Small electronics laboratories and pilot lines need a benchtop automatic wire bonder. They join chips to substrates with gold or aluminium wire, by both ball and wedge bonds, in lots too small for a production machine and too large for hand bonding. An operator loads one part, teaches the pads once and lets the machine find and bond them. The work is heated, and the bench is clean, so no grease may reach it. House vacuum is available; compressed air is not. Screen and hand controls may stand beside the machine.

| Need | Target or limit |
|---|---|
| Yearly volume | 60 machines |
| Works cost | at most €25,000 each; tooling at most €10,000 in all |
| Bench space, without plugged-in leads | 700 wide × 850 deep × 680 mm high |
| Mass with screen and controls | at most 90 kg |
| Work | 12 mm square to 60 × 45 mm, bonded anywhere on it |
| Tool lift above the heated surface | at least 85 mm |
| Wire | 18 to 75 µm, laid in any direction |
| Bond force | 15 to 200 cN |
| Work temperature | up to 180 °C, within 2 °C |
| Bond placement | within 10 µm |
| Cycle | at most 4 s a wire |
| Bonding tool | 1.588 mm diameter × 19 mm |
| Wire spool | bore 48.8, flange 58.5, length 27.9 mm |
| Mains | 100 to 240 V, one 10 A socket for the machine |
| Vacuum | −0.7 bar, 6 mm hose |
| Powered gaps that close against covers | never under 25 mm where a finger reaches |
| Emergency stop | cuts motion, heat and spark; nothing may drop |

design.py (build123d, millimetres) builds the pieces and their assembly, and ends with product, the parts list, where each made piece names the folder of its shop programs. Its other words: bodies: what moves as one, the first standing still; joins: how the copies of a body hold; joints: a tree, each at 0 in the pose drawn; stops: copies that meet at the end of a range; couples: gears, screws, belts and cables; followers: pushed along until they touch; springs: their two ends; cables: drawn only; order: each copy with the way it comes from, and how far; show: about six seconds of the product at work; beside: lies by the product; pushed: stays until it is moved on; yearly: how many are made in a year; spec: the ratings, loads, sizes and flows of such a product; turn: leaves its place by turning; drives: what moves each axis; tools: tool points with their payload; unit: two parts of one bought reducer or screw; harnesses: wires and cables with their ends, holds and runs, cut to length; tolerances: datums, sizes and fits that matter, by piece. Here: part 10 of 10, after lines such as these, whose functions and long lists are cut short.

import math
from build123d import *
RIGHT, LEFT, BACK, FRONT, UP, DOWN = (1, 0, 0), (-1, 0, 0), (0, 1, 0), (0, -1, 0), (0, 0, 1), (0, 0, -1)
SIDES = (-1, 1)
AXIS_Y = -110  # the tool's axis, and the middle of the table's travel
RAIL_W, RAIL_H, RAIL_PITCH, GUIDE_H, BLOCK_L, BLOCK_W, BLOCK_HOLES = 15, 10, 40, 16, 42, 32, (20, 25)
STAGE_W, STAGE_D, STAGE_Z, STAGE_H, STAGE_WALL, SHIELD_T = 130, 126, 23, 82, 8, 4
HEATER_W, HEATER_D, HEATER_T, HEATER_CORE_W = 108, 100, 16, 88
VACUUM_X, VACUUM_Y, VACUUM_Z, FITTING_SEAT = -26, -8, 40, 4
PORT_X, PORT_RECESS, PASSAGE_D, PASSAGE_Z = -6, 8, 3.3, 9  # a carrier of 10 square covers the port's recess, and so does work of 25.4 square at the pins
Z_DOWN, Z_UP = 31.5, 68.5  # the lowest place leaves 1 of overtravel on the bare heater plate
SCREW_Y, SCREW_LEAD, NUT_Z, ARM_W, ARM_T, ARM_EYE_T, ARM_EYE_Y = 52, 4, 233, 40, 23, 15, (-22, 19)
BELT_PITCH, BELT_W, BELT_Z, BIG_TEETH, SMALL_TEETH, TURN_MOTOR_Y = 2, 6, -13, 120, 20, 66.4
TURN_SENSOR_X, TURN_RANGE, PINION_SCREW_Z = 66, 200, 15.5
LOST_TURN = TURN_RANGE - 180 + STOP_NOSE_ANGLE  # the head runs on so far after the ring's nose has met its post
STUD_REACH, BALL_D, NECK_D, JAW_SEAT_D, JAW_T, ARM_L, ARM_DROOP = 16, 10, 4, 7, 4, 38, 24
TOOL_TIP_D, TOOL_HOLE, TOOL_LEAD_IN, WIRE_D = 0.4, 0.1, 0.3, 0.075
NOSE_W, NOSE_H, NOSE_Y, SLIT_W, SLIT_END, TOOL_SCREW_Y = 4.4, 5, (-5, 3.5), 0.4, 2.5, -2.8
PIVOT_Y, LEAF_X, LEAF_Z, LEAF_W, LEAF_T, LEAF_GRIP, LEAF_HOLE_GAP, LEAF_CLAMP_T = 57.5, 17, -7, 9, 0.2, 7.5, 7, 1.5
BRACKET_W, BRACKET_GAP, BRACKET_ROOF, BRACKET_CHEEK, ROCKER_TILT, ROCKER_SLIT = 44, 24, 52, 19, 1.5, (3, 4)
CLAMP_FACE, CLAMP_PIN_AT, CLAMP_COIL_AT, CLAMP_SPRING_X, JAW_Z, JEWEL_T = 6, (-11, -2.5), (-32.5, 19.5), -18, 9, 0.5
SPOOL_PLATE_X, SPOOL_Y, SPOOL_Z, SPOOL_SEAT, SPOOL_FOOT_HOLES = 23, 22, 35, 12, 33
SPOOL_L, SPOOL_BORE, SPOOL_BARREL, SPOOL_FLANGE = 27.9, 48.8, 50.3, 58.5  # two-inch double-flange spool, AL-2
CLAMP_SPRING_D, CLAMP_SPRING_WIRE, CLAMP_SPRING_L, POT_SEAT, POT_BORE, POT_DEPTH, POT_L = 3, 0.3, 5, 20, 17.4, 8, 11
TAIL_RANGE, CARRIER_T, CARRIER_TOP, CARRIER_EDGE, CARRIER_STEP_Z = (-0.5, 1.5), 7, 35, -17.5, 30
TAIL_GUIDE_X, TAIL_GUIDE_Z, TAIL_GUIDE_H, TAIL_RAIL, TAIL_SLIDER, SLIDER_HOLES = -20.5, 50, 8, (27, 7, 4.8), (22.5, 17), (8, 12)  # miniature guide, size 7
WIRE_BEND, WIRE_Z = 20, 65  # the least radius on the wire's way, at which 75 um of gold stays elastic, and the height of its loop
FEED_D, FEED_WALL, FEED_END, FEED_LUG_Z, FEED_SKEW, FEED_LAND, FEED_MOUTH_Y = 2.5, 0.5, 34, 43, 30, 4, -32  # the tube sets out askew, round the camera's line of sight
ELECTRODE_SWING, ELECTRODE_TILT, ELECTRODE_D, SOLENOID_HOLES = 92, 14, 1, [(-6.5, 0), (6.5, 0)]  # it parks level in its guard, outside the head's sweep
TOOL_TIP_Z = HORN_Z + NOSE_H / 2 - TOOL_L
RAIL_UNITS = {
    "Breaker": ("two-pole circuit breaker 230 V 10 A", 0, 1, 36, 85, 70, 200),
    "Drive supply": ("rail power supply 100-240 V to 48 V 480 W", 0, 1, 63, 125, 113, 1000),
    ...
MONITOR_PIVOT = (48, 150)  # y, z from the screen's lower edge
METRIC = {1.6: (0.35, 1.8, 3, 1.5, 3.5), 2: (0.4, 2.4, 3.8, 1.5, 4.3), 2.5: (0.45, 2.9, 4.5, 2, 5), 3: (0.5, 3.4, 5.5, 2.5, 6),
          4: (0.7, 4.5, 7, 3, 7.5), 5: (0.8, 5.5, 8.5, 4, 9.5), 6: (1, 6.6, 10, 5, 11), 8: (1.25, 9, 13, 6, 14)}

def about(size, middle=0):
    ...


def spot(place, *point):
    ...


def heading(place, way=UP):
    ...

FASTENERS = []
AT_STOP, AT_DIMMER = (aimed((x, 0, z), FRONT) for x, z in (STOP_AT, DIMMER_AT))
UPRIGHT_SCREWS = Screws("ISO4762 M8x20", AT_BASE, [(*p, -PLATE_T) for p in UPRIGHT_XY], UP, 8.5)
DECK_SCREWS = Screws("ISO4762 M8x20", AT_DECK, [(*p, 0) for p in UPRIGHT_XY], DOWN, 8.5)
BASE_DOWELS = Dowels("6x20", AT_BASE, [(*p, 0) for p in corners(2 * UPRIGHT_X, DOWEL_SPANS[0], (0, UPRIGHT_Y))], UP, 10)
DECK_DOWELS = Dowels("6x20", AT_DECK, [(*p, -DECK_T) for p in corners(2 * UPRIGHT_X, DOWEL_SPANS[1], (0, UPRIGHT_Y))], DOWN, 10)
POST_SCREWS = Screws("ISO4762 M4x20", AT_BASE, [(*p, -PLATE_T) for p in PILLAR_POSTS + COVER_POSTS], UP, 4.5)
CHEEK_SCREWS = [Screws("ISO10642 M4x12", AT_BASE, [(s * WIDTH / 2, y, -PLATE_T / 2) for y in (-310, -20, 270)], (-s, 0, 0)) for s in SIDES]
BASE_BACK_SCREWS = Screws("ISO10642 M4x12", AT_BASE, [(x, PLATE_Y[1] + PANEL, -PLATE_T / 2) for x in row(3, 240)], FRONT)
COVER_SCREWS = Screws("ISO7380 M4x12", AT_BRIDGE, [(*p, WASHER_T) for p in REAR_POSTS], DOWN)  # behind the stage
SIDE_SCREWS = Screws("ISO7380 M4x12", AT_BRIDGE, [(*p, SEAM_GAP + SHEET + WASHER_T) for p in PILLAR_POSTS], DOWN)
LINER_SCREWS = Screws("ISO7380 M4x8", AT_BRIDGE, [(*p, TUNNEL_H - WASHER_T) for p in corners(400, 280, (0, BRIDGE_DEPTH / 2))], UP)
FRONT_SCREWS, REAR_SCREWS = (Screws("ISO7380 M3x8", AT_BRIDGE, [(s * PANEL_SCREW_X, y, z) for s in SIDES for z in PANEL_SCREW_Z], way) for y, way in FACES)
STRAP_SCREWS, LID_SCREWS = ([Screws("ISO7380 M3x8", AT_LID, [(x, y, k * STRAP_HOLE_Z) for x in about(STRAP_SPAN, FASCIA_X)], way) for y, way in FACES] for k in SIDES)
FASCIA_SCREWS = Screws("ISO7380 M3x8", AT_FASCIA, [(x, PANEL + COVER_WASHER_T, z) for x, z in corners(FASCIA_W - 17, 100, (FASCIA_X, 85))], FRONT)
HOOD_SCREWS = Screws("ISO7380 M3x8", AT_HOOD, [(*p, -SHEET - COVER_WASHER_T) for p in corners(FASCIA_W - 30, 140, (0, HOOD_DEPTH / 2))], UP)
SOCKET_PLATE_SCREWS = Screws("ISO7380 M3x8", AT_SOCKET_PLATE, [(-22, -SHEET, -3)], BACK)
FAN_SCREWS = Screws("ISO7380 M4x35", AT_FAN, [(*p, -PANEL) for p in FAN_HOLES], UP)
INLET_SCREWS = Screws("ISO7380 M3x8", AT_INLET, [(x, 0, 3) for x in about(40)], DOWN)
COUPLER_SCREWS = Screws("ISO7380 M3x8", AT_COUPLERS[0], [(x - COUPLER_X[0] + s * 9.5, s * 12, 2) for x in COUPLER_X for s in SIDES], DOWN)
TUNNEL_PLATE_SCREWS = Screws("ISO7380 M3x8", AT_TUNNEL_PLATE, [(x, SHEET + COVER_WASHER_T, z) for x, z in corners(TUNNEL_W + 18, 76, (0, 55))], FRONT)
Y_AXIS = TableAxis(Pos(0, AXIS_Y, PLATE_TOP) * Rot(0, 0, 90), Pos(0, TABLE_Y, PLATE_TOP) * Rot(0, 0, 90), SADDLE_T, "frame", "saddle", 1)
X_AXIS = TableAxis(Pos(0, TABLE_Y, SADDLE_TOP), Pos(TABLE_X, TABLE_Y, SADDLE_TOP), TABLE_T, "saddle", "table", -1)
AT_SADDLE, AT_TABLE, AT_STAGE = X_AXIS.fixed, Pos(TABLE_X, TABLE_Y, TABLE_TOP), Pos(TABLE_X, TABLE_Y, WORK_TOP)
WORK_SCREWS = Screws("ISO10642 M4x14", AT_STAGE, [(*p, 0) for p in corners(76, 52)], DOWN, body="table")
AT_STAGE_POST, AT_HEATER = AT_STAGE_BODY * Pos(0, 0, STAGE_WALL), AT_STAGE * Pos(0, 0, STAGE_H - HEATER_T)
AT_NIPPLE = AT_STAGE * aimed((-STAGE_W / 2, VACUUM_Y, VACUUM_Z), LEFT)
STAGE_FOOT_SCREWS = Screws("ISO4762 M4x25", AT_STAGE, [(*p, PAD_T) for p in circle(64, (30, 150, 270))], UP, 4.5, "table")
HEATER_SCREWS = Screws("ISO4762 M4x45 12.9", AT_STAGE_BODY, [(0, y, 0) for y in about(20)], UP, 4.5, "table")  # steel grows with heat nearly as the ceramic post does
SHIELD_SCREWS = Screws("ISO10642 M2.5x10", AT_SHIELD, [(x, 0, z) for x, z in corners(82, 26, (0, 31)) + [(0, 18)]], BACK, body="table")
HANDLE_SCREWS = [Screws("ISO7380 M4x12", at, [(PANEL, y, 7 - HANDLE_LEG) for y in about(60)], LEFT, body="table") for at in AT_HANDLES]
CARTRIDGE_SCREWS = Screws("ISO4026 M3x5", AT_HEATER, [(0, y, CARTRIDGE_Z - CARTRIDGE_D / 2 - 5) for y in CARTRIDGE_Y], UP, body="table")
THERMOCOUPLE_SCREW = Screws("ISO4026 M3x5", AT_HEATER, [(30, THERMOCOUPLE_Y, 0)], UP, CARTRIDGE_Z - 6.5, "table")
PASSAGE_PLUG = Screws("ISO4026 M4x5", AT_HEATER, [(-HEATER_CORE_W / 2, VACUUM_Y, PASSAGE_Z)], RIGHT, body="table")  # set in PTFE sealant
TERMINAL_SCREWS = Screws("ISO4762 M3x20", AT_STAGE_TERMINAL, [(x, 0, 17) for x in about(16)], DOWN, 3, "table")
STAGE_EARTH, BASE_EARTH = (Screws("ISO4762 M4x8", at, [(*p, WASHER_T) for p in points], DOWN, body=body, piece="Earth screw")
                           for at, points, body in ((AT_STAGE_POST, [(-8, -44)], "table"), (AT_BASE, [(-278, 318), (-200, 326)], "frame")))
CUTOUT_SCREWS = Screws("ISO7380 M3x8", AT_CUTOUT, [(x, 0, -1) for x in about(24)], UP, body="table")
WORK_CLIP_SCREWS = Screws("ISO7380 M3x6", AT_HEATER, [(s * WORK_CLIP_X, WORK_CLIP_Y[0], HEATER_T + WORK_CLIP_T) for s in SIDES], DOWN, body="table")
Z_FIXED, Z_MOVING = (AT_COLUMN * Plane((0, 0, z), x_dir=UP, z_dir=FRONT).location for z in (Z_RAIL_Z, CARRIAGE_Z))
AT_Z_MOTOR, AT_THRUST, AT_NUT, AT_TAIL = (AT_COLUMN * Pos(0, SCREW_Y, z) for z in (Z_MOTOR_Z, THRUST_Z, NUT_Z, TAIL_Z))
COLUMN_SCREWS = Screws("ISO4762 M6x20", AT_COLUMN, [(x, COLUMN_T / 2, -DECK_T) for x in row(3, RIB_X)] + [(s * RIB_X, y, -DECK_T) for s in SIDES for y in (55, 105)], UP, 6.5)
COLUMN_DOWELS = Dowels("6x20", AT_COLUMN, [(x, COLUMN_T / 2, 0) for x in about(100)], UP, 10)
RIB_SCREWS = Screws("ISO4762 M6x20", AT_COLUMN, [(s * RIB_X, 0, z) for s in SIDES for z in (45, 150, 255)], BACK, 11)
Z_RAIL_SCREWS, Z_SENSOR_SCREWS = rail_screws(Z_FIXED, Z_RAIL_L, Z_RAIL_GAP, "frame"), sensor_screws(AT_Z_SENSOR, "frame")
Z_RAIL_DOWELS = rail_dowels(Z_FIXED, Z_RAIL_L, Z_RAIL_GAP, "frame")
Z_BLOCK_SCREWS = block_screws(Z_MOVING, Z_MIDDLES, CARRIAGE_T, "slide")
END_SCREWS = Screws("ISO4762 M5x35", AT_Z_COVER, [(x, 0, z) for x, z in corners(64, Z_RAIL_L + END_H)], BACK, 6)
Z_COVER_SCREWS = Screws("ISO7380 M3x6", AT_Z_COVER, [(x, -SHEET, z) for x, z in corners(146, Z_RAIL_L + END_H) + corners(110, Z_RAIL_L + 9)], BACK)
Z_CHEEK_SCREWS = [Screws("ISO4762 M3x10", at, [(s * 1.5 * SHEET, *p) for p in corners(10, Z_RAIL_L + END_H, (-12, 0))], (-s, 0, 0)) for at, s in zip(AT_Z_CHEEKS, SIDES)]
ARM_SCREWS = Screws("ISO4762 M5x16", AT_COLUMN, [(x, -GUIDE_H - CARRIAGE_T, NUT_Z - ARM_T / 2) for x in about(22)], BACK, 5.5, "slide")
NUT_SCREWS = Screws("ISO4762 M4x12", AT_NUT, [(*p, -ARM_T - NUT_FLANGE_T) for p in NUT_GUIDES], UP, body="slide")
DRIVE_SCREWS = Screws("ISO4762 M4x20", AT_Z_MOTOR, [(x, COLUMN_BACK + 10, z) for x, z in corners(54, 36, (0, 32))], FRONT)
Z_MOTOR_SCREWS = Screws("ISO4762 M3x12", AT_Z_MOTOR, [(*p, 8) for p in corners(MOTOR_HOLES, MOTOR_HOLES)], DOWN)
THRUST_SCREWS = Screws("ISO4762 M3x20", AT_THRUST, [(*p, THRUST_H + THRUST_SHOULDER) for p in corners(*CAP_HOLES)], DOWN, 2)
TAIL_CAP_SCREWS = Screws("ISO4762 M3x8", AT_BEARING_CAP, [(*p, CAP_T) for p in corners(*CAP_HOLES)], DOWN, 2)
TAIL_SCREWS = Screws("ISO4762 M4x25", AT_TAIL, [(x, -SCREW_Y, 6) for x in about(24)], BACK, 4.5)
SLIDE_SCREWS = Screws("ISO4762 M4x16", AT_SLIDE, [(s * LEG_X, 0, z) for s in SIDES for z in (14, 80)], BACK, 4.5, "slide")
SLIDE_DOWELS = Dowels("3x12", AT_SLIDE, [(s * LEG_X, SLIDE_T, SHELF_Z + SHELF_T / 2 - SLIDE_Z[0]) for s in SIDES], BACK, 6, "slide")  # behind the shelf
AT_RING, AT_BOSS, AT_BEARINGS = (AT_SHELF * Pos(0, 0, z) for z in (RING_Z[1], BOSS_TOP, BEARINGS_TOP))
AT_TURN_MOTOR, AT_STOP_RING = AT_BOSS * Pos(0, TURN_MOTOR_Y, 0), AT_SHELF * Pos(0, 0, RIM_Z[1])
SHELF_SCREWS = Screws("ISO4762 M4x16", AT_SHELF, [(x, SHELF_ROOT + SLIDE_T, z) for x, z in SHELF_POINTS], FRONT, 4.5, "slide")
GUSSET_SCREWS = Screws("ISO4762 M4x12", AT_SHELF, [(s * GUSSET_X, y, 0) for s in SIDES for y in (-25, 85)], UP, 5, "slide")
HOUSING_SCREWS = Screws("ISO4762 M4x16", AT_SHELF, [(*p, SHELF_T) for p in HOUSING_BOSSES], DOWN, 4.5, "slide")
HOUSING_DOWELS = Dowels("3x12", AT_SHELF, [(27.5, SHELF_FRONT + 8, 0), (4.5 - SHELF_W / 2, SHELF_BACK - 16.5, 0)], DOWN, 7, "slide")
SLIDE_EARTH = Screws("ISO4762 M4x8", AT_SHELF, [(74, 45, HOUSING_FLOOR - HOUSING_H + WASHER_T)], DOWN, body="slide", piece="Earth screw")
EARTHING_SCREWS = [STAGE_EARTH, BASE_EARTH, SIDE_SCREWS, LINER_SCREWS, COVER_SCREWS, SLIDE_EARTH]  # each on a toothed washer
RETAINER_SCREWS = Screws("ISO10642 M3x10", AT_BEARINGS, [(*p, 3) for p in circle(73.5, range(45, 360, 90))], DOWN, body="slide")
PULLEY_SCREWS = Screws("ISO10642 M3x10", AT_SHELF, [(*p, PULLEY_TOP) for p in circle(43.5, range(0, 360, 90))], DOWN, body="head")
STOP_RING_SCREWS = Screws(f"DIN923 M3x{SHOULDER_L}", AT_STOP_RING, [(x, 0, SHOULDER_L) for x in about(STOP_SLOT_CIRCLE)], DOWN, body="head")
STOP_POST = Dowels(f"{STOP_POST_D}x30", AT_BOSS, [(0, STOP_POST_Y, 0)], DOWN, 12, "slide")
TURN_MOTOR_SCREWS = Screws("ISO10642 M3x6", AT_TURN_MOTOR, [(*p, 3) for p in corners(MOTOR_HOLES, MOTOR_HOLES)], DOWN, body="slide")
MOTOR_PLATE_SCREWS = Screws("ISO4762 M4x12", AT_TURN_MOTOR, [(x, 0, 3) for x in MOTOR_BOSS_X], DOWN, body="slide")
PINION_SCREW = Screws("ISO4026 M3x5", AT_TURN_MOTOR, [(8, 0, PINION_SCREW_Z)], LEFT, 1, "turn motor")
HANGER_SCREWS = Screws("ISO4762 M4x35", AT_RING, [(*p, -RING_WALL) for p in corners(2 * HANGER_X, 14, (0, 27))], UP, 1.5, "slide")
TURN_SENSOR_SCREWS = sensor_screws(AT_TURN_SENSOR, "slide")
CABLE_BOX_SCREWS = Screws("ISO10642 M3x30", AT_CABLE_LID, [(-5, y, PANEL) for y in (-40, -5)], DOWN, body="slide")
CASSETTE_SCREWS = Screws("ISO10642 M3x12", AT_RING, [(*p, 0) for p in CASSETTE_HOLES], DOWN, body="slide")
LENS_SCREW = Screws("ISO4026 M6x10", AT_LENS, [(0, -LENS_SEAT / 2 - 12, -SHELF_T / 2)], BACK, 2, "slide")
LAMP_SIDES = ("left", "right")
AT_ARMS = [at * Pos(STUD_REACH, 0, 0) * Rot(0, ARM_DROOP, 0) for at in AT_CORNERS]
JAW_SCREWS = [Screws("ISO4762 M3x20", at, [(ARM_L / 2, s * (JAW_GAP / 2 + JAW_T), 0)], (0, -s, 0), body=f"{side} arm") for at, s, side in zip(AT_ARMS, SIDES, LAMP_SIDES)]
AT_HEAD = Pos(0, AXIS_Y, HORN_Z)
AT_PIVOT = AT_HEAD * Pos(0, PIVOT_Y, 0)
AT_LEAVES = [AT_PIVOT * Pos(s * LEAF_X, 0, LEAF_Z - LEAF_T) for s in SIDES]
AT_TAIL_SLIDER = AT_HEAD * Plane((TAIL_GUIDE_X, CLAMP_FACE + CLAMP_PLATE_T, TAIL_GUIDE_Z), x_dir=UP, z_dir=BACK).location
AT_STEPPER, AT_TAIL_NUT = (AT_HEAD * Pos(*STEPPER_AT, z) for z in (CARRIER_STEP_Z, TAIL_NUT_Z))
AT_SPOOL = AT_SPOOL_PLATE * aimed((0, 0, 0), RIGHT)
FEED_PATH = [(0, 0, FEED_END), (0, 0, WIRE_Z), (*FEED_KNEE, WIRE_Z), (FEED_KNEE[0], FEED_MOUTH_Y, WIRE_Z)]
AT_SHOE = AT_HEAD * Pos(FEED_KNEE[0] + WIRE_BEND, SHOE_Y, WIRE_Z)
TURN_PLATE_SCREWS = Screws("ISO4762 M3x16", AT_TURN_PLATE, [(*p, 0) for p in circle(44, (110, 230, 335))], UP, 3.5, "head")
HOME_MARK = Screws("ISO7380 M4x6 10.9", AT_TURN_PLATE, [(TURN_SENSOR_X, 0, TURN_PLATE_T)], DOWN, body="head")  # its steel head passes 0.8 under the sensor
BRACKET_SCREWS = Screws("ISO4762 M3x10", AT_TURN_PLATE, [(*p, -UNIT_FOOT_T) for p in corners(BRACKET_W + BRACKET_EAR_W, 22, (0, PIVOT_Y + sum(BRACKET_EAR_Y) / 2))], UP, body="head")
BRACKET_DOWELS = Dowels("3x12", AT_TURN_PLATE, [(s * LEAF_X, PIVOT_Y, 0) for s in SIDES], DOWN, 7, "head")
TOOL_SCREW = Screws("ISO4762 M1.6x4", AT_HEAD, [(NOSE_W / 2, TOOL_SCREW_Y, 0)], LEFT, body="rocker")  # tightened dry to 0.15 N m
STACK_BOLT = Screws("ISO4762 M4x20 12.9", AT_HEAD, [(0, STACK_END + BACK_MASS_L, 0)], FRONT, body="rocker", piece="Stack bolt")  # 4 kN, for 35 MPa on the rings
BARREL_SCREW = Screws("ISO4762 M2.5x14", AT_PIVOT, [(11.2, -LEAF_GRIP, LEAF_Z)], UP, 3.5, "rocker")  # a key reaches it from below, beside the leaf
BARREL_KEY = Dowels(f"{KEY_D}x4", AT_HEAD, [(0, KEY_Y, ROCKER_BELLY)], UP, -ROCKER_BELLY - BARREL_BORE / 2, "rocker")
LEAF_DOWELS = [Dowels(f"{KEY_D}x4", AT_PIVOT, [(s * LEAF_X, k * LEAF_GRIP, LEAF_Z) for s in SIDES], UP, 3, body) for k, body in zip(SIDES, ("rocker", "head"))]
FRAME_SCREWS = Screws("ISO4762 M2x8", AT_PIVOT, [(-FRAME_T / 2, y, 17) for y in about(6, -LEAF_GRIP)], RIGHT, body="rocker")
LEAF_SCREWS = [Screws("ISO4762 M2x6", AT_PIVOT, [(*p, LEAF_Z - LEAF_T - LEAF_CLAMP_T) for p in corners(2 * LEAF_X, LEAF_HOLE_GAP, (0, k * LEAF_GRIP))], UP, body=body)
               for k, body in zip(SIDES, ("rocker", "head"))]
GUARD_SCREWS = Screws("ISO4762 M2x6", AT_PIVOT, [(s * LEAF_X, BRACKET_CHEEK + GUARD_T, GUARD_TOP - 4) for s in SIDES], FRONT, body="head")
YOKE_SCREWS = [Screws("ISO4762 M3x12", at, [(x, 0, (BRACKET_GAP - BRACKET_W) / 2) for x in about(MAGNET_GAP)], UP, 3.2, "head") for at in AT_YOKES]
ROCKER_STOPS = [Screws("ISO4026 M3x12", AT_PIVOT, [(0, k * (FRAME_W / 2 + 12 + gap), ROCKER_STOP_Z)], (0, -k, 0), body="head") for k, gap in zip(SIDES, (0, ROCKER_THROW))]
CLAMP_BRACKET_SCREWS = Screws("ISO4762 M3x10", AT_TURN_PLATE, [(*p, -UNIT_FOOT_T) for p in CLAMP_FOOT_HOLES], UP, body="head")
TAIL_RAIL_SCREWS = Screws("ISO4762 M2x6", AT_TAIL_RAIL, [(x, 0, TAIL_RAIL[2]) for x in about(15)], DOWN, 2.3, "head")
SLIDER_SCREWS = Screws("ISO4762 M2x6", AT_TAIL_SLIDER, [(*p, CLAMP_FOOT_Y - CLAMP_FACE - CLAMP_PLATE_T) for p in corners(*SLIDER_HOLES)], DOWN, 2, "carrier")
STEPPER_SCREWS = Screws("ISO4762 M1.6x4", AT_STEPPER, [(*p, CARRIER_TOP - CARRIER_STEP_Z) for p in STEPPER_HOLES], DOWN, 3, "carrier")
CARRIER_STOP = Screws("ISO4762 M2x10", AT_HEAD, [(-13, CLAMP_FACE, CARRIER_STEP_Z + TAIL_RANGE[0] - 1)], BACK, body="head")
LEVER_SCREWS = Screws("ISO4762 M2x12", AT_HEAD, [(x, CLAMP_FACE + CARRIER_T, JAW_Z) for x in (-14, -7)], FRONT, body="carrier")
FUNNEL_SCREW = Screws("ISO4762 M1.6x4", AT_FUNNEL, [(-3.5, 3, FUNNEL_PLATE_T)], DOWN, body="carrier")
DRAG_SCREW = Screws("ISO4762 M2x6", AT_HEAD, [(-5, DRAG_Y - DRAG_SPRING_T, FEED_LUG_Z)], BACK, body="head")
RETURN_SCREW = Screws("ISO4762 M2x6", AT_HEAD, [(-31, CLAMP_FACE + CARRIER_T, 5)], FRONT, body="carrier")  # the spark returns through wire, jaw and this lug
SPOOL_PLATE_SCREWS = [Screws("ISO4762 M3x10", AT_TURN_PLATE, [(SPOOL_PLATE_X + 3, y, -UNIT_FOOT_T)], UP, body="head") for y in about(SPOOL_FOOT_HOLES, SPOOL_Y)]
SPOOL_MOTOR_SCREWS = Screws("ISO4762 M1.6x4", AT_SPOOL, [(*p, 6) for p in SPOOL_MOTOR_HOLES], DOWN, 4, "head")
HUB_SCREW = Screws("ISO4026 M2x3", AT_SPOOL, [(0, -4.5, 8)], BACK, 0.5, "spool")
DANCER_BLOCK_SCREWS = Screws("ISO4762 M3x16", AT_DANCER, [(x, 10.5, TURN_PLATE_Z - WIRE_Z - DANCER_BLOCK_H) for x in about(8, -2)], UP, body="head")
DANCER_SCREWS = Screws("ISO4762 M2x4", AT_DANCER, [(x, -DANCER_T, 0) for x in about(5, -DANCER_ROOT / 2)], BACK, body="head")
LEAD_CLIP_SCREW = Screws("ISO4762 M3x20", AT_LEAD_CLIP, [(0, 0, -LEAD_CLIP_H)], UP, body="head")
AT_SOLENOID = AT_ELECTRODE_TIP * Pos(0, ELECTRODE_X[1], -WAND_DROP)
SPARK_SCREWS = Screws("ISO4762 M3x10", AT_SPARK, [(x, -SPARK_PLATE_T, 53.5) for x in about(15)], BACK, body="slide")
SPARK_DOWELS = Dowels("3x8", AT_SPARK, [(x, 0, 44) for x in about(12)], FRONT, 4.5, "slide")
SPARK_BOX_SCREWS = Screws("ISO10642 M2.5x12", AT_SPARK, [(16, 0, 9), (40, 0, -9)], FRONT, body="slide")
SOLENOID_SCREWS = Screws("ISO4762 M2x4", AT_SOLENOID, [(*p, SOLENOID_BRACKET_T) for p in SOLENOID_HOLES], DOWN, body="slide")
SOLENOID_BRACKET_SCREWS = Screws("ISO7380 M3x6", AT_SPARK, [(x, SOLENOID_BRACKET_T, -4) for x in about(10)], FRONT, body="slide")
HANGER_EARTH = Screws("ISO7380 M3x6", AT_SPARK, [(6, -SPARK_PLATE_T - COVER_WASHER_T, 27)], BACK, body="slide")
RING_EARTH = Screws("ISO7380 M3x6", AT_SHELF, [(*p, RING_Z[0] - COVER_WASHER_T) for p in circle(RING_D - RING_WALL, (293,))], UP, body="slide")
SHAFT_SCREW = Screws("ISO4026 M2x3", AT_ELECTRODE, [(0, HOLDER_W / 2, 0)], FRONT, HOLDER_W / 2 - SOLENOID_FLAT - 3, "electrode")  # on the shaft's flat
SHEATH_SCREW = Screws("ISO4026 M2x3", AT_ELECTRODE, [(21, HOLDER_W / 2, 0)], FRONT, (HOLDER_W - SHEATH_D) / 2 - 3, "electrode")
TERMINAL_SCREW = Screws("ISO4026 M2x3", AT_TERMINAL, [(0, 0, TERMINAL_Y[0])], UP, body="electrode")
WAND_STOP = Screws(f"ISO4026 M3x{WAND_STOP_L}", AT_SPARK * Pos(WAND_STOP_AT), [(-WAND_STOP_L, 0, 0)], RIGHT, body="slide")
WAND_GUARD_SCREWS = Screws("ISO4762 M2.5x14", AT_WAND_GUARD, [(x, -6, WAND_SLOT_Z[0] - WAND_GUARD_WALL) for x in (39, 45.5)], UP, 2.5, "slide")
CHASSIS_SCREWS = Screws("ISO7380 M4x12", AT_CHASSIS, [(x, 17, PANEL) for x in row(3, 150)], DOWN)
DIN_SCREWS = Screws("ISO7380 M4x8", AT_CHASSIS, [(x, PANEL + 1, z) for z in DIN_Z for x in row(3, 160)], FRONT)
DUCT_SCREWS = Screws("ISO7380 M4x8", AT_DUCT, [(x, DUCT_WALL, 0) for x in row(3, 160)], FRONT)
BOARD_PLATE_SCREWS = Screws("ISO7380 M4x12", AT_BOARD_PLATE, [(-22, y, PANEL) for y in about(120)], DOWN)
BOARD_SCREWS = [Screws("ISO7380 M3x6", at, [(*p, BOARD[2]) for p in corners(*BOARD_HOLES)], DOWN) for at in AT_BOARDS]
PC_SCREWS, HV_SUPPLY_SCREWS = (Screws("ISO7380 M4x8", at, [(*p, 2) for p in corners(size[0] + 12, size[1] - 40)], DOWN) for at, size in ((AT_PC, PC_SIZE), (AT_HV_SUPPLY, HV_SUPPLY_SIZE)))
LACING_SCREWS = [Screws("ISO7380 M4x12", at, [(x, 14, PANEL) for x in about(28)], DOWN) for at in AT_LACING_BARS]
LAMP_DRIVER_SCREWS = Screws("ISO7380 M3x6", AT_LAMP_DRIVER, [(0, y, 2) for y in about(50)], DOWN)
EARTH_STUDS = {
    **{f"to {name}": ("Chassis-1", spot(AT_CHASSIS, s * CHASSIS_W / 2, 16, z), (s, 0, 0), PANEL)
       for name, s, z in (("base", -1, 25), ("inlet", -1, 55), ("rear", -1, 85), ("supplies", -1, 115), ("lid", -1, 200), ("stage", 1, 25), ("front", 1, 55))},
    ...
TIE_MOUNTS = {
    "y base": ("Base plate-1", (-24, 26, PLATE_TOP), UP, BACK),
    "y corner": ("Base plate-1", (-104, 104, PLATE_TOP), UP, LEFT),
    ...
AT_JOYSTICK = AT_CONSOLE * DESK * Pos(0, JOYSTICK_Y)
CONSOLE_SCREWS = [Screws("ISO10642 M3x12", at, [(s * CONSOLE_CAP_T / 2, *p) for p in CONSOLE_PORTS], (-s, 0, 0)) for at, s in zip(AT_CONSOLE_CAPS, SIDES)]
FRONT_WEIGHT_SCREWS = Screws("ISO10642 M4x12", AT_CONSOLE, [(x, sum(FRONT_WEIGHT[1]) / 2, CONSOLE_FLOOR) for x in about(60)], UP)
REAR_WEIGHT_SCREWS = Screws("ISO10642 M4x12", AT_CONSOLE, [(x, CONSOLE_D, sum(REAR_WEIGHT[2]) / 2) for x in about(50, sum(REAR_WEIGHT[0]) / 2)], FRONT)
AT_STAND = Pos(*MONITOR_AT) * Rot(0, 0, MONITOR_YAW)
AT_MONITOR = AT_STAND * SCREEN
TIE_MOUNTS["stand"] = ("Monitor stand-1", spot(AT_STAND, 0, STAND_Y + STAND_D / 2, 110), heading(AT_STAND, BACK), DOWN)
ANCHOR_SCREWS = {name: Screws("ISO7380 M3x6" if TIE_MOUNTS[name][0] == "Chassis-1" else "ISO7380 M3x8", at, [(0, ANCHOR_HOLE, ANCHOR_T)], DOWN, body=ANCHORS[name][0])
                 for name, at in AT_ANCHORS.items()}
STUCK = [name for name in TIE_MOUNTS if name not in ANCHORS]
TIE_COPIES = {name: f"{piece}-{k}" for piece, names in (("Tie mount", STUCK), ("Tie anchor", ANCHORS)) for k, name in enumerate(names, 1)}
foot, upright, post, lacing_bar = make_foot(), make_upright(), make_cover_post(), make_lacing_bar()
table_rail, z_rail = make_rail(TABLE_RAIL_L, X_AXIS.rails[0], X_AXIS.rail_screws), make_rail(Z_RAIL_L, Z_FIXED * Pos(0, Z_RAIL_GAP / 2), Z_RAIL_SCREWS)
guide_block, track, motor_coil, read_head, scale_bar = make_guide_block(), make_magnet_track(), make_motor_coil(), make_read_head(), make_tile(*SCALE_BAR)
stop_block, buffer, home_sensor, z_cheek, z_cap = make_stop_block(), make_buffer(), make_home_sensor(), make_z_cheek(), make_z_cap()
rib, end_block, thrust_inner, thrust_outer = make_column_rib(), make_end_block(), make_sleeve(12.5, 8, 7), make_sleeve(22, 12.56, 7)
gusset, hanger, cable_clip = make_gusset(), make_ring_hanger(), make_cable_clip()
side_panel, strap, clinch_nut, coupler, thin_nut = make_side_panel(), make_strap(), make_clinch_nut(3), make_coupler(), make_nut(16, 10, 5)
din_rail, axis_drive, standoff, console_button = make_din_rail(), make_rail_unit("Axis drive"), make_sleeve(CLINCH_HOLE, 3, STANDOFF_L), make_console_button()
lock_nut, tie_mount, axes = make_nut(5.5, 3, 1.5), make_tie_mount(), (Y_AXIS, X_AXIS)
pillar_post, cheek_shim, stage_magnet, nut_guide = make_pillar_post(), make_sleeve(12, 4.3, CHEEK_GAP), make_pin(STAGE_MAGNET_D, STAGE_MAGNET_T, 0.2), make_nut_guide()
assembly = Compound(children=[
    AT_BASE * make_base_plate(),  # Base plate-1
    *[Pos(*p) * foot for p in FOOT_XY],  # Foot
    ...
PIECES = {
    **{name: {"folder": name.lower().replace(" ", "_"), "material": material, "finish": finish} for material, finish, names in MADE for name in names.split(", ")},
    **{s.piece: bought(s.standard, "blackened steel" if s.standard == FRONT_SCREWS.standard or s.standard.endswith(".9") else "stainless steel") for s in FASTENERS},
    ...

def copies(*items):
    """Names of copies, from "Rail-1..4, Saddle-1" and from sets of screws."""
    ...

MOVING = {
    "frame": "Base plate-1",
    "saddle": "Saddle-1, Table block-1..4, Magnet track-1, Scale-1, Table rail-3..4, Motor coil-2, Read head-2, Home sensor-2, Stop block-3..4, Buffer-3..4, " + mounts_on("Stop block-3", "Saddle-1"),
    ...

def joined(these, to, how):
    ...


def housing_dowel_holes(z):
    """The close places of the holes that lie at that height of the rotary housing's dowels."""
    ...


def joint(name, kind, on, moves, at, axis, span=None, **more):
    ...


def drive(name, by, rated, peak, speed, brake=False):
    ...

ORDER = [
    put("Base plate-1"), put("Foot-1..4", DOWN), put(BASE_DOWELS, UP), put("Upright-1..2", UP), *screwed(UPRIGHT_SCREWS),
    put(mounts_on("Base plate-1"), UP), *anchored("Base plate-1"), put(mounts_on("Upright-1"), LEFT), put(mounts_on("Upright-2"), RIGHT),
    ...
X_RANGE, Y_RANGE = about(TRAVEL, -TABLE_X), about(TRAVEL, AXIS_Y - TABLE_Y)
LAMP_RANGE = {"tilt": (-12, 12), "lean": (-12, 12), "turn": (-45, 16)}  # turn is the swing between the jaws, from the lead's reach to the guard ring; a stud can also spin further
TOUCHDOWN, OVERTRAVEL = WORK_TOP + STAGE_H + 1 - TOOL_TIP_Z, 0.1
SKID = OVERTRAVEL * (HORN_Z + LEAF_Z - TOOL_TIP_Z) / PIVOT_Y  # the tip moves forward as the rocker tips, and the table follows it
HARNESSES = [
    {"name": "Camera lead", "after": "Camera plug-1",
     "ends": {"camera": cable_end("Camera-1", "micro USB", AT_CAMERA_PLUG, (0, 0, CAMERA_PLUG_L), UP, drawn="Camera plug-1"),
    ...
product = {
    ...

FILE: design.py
    "bodies": {body: copies(names, *[s for s in FASTENERS if s.body == body]) for body, names in MOVING.items()},
    "joins": [  # the thrust nut and the screws of table, slide and head, but for those that set or clamp by hand, take a medium threadlocker that no join lists
        *[[pin, f"Upright-{k // 2 + 1}", "press"] for dowels in (BASE_DOWELS, DECK_DOWELS) for k, pin in enumerate(dowels.copies)],
        *[join for axis, below, above in ((Y_AXIS, "Base plate-1", "Saddle-1"), (X_AXIS, "Saddle-1", "Table plate-1"))
          for dowels, plate in ((axis.rail_dowels, below), (axis.reader_dowels, below), (axis.scale_dowels, above), (axis.block_dowels, above)) for join in joined(dowels, plate, "press")],
        *joined(COLUMN_DOWELS, "Column-1", "press"), *joined(Z_RAIL_DOWELS, "Column-1", "press"), *joined(SLIDE_DOWELS, "Carriage-1", "press"),
        *joined(HOUSING_DOWELS, "Rotary housing-1", "press"), *joined(BRACKET_DOWELS, "Head bracket-1", "press"), *joined(SPARK_DOWELS, "Spark hanger-1", "press"),
        *joined(BARREL_KEY, "Rocker-1", "glue"), *joined(LEAF_DOWELS[0], "Rocker-1", "glue"), *joined(LEAF_DOWELS[1], "Head bracket-1", "glue"),
        *joined(STOP_POST, "Rotary housing-1", "press"), *joined(STOP_POST, "Stop sleeve-1", "glue"),
        # TIG seams, ground flush before coating
        *joined("Left cheek-1, Right cheek-1", "Base cover-1", "weld"),
        *joined("Lid left front-1, Lid right front-1, Lid back-1", "Lid-1", "weld"), *joined("Hood front-1, Hood back-1", "Hood-1", "weld"),
        *joined("Clinch nut-1..8", "Side panel-1", "press"), *joined("Clinch nut-9..16", "Side panel-2", "press"), *joined("Clinch nut-17..20", "Hood-1", "press"),
        *joined("Standoff-1..8", "Board plate-1", "press"), *joined("Chassis nut-1..9", "Chassis-1", "press"),
        *[[f"Earth stud-{k}", stud[0], "press"] for k, stud in enumerate(EARTH_STUDS.values(), 1)],
        *joined("End clamp-1..2", "DIN rail-1", "snap"), *joined("End clamp-3..4", "DIN rail-2", "snap"),
        ["Rail bus-1", "DIN rail-2", "clamp"], ["Duct cover-1", "Duct-1", "snap"], ["Edge guard-1", "Chassis-1", "glue"],
        ["Scale-1", "Saddle-1", "glue"], ["Scale-2", "Table plate-1", "glue"],
        ["Stage pad-1", "Stage foot-1", "glue"], ["Stage pad-1", "Work plate-1", "magnet"], ["Substrate-1", "Heater plate-1", "rests"],
        *joined("Stage pin-1..2", "Heater plate-1", "press"), *joined("Stage magnet-1..3", "Stage foot-1", "glue"),
        ["Vacuum pipe-1", "Pipe fitting-1", "crimp"],  # the fitting's nut swages a ferrule onto the pipe
        *joined("Ball screw-1, Z motor shaft-1", "Coupling-1", "clamp"), ["Tail bearing inner-1", "Ball screw-1", "press"],
        ["Nut arm-1", "Ball nut-1", "rests"], ["Glide strip-1", "Z cheek-1", "glue"], ["Glide strip-2", "Z cheek-2", "glue"],
        *joined("Cable clip-1..2", "Shelf-1", "glue"), ["Cable grommet-1", "Fascia-1", "glue"],
        ["Camera plug-1", "Camera-1", "press"],  # held by its latch springs
        ["Lamp LED-1", "Lamp body-1", "glue"], ["Lamp LED-2", "Lamp body-2", "glue"],
        ["Horn-1", "Rocker-1", "clamp"], ["Capillary-1", "Horn-1", "clamp"], *joined("Force coil-1, Probe target-1", "Coil frame-1", "glue"),
        *joined("Force magnet-1..2", "Yoke-1", "glue"), *joined("Force magnet-3..4", "Yoke-2", "glue"),
        ["Jewel-1", "Fixed lever-1", "glue"], ["Clamp pin-1", "Fixed lever-1", "press"], *joined("Jewel-2, Clamp coil-1", "Moving lever-1", "glue"),
        ["Clamp pot-1", "Clamp carrier-1", "glue"], ["Clamp magnet-1", "Clamp pot-1", "glue"], ["Wire funnel-1", "Funnel plate-1", "glue"],
        ["Feed tube-1", "Clamp bracket-1", "glue"], ["Tail nut-1", "Clamp bracket-1", "press"], ["Lead sleeve-1", "Rocker-1", "glue"],
        ["Drag glass-1", "Clamp bracket-1", "glue"], ["Drag pad-1", "Drag spring-1", "glue"], ["Lead bush-1", "Spark box-1", "snap"],
        ["Dancer shoe-1", "Dancer-1", "glue"], ["Electrode-1", "Electrode sheath-1", "glue"], ["Electrode terminal-1", "Electrode holder-1", "glue"], ["Lead seal-1", "Electrode holder-1", "press"],
        ["Lead hook-1", "Turning plate-1", "glue"], ["Cable bush-1", "Cable box lid-1", "glue"],
        ["Cassette hub-1", "Turning plate-1", "rests"],  # keyed by its two posts, and kept from lifting by its own case
        *[join for name, unit in RAIL_UNITS.items() for join in joined(f"{name}-1..{unit[2]}", f"DIN rail-{unit[1] + 1}", "snap")],
        *[[TIE_COPIES[name], TIE_MOUNTS[name][0], "glue"] for name in STUCK],
        *joined("Console button-1..6", "Console body-1", "snap"), *joined("Console foot-1..4", "Console body-1", "glue"),
    ],
    "joints": [
        joint("y axis", "slide", "frame", "saddle", spot(Y_AXIS.moving, 0, 0, RAIL_H), BACK, Y_RANGE),
        joint("x axis", "slide", "saddle", "table", spot(X_AXIS.moving, 0, 0, RAIL_H), RIGHT, X_RANGE),
        joint("z axis", "slide", "frame", "slide", spot(Z_MOVING, 0, 0, RAIL_H), UP, (-Z_DOWN, Z_UP)),
        joint("z screw", "hinge", "frame", "z screw", spot(AT_THRUST), UP),
        joint("turn", "hinge", "slide", "head", spot(AT_BOSS), UP, about(2 * TURN_RANGE)),
        joint("turn motor", "hinge", "slide", "turn motor", spot(AT_TURN_MOTOR), UP),
        joint("stop ring", "hinge", "head", "stop ring", spot(AT_STOP_RING), UP, about(2 * LOST_TURN)),
        joint("rocker", "hinge", "head", "rocker", spot(AT_PIVOT, 0, 0, LEAF_Z - LEAF_T / 2), RIGHT, (-ROCKER_TILT, 0), flexes="Leaf-1"),
        joint("tail feed", "slide", "head", "carrier", spot(AT_TAIL_SLIDER, 0, 0, TAIL_RAIL[2]), UP, TAIL_RANGE),
        joint("tail screw", "hinge", "carrier", "tail screw", spot(AT_STEPPER), UP),
        joint("clamp", "hinge", "carrier", "clamp", spot(AT_HEAD, *CLAMP_PIN_AT, JAW_Z), DOWN, (0, 2)),
        joint("spool", "hinge", "head", "spool", spot(AT_SPOOL), RIGHT),
        joint("electrode", "hinge", "slide", "electrode", spot(AT_SOLENOID), heading(AT_SOLENOID, DOWN), (0, ELECTRODE_SWING)),
        *[joint(f"{side} arm", "ball", "slide", f"{side} arm", spot(at), heading(at, BACK), LAMP_RANGE, holds_by=[f"Arm jaw-{2 * n + 1}", f"Ball stud-{n + 1}"])
          for n, (side, at) in enumerate(zip(LAMP_SIDES, AT_ARMS))],
        *[joint(f"{side} lamp", "ball", f"{side} arm", f"{side} lamp", spot(at, ARM_L, 0, 0), heading(at, BACK), LAMP_RANGE, holds_by=[f"Arm jaw-{2 * n + 1}", f"Ball stud-{n + 3}"])
          for n, (side, at) in enumerate(zip(LAMP_SIDES, AT_ARMS))],
        joint("stop button", "slide", "frame", "stop button", spot(AT_STOP, 0, 0, 10), BACK, (0, 4), holds_by=["Stop switch-1", "Stop button-1"]),
        joint("dimmer", "hinge", "frame", "dimmer", spot(AT_DIMMER), BACK, (-135, 135), holds_by=["Dimmer-1", "Dimmer knob-1"]),
        joint("joystick", "ball", "frame", "joystick", spot(AT_JOYSTICK, 0, 0, 4), heading(AT_JOYSTICK), (-20, 20), holds_by=["Joystick base-1", "Joystick lever-1"]),  # a gimbal that springs to its middle and doesn't twist
        joint("monitor tilt", "hinge", "frame", "monitor", spot(AT_MONITOR, 0, *MONITOR_PIVOT), heading(AT_STAND, LEFT), (-10, 15), holds_by=["Monitor stand-1", "Monitor-1"]),
    ],
    "stops": [
        *[{"joint": name, "at": end, "between": [plate, f"Buffer-{first + k}"]}
          for name, span, plate, first in (("y axis", Y_RANGE, "Saddle-1", 1), ("x axis", X_RANGE, "Table plate-1", 3), ("z axis", (-Z_DOWN, Z_UP), "Carriage-1", 5))
          for k, end in enumerate(span)],
        *[{"joint": name, "at": s * end, "between": ["Stop ring-1", STOP_RING_SCREWS.copies[0]]} for name, end in (("turn", TURN_RANGE), ("stop ring", LOST_TURN)) for s in SIDES],
        {"joint": "rocker", "at": 0, "between": ["Coil frame-1", *ROCKER_STOPS[0].copies]},
        {"joint": "rocker", "at": -ROCKER_TILT, "between": ["Coil frame-1", *ROCKER_STOPS[1].copies]},
        {"joint": "tail feed", "at": TAIL_RANGE[0], "between": ["Clamp carrier-1", *CARRIER_STOP.copies]},
        {"joint": "tail feed", "at": TAIL_RANGE[1], "between": ["Clamp carrier-1", "Clamp bracket-1"]},
        {"joint": "clamp", "at": 0, "between": ["Jewel-2", "Jewel-1"]},
        {"joint": "clamp", "at": 2, "between": ["Moving lever-1", "Fixed lever-1"]},
        {"joint": "electrode", "at": ELECTRODE_SWING, "between": ["Electrode holder-1", *WAND_STOP.copies]},
        {"joint": "stop button", "at": 4, "between": ["Stop button-1", "Stop switch-1"]},
    ],
    "couples": [
        {"follows": "z screw", "drive": "z axis", "ratio": -360 / SCREW_LEAD, "between": ["Ball screw-1", "Ball nut-1"], "unit": True},
        {"follows": "tail screw", "drive": "tail feed", "ratio": 360 / METRIC[3][0], "between": ["Tail screw-1", "Tail nut-1"], "unit": True},
        {"follows": "turn motor", "drive": "turn", "ratio": BIG_TEETH / SMALL_TEETH, "between": ["Motor pulley-1", "Head pulley-1"], "belt": "Belt-1"},
    ],
    "followers": [{"joint": "stop ring", "between": ["Stop ring-1", "Stop sleeve-1"], "pushed": True}],
    "springs": [
        {"copy": "Clamp spring-1", "from": ["clamp", spot(AT_HEAD, CLAMP_SPRING_X, -JEWEL_T, JAW_Z)], "to": ["carrier", spot(AT_HEAD, CLAMP_SPRING_X, CLAMP_SPRING_L - JEWEL_T, JAW_Z)]},
        *[{"copy": f"Leaf-{k}", "from": ["head", spot(at, 0, LEAF_GRIP + 6, 0)], "to": ["rocker", spot(at, 0, -LEAF_GRIP - 6, 0)]} for k, at in enumerate(AT_LEAVES, 1)],  # flat and unstressed on the rocker's stop
    ],
    "drives": [
        drive("y axis", "Motor coil-1, Magnet track-1", 35, 85, 200),
        drive("x axis", "Motor coil-2, Magnet track-2", 35, 85, 200),
        # The slide's top is open, and comes within a finger's 25 of the hood above +43: from +40, and when homing, the drive is held to 3 A and 10 mm/s, and lifts with 37 N
        drive("z axis", "Z motor case-1, Z motor shaft-1", 113, 226, 50, brake=True),  # 0.08 N m, 0.16 at the drive's 6 A, on a lead of 4, at 90%; less the slide's 76 N, it lifts with 150 N at most
        drive("turn", "Turn motor case-1, Turn motor shaft-1", 0.55, 0.7, 360),  # 0.12 N m holding, through 6 to 1
        drive("rocker", "Yoke-1, Force coil-1", 0.13, 0.25, 100),  # 7 N/A at 45 from the leaves: 0.37 A gives 200 cN at the tool; reversed, it takes off the rocker's own 9 cN
        drive("tail feed", "Tail motor-1, Tail screw-1", 8, 11, 15),  # 0.003 N m, 0.004 holding, on a lead of 0.5, at 22%; the screw locks itself, and weight takes up its play
        drive("clamp", "Clamp pot-1, Clamp coil-1", 0.023, 0.032, 400),  # 4.4 N/A at 21.5 from the pin: 0.19 A opens it against the spring's 2.3 N at 7; the jaws, at 11, grip with 1.5 N, or 3.6 N with the current reversed
        drive("spool", "Spool motor-1, Spool shaft-1", 0.1, 0.25, 180),
        drive("electrode", "Solenoid-1, Solenoid shaft-1", 0.002, 0.0025, 300),  # its current is ramped, and holds it on the stop screw 3 degrees short of its stroke; it swings only for ball bonds, which are made with the turn at 0
    ],
    "tools": [{"on": "Heater plate-1", "at": spot(AT_STAGE, 0, 0, STAGE_H), "payload_kg": 1}, {"on": "Capillary-1", "at": (0, AXIS_Y, TOOL_TIP_Z), "payload_kg": 0.001}],
    "tolerances": {"Shelf": housing_dowel_holes(HOUSING_DOWELS.length - 1), "Rotary housing": housing_dowel_holes(1)},
    "beside": ["Console body-1", "Monitor foot-1"],
    "harnesses": HARNESSES,

    "cables": [  # the bond wire, before and behind the feed tube
        {"d": WIRE_D, "finish": "gold", "through": [["head", spot(AT_SPOOL, 0, SPOOL_BARREL / 2, SPOOL_SEAT + SPOOL_L / 2), FRONT],
                                                    *[["head", spot(at, WIRE_BEND + WIRE_D, 0, 0), heading(at, FRONT)] for at in (AT_SHOE * Rot(0, 0, -a) for a in range(0, 181, 45))],
                                                    ["head", spot(AT_HEAD, *FEED_PATH[-1]), BACK]]},
        {"d": WIRE_D, "finish": "gold", "through": [["head", spot(AT_HEAD, 0, 0, FEED_END + 2), DOWN], ["rocker", spot(AT_HEAD), DOWN]]},
    ],
    "order": ORDER,
    "show": [
        {"light": True, "seconds": 0.3},
        {"move": {"z axis": 45, "y axis": -75, "x axis": -45, "turn": 120}, "seconds": 1},
        {"move": {"z axis": 0, "y axis": -27, "x axis": -1, "turn": 0}, "seconds": 1},
        {"move": {"electrode": ELECTRODE_SWING}, "seconds": 0.3},
        {"move": {"electrode": 0, "clamp": 2}, "seconds": 0.3},
        {"move": {"z axis": TOUCHDOWN}, "seconds": 0.6},
        {"move": {"z axis": TOUCHDOWN - OVERTRAVEL, "rocker": -math.degrees(OVERTRAVEL / PIVOT_Y), "y axis": -27 - SKID}, "seconds": 0.2},
        {"move": {"z axis": TOUCHDOWN + 8, "rocker": 0, "spool": 30}, "seconds": 0.4},
        {"move": {"z axis": TOUCHDOWN, "x axis": 6, "y axis": -23}, "seconds": 0.5},
        {"move": {"z axis": TOUCHDOWN + 1, "tail feed": TAIL_RANGE[0]}, "seconds": 0.2},
        {"move": {"clamp": 0}, "seconds": 0.1},
        {"move": {"z axis": TOUCHDOWN + 2, "tail feed": 0.6}, "seconds": 0.2},
        {"move": {"z axis": 0, "tail feed": 0}, "seconds": 0.4},
        {"move": {"turn": -90, "x axis": 0, "y axis": 0}, "seconds": 0.8},
    ],
    "spec": {
        "grams": 72000 + 6000,
        "volts": 230, "watts": 750, "range_c": [20, 200], "hot": {"Cartridge-1": 220, "Cartridge-2": 220},
        "loads": [{"on": "Capillary-1", "newtons": 2, "way": UP, "at": (0, AXIS_Y, TOOL_TIP_Z)}, {"joint": "turn", "newton_metres": 0.7}],  # the highest bond force; the turn motor stalled on its stop
        "flows": [{"of": "vacuum", "bar": 0.7, "in": spot(AT_HEATER, PORT_X, VACUUM_Y, HEATER_T - 2), "out": spot(AT_NIPPLE, 0, 0, 27), "bore": 1.5}],
        "mates": [["Horn-1", "bond horn", spot(AT_HEAD, 0, 0, -NOSE_H / 2), DOWN], ["Capillary-1", "bond tool"]],
    },
}
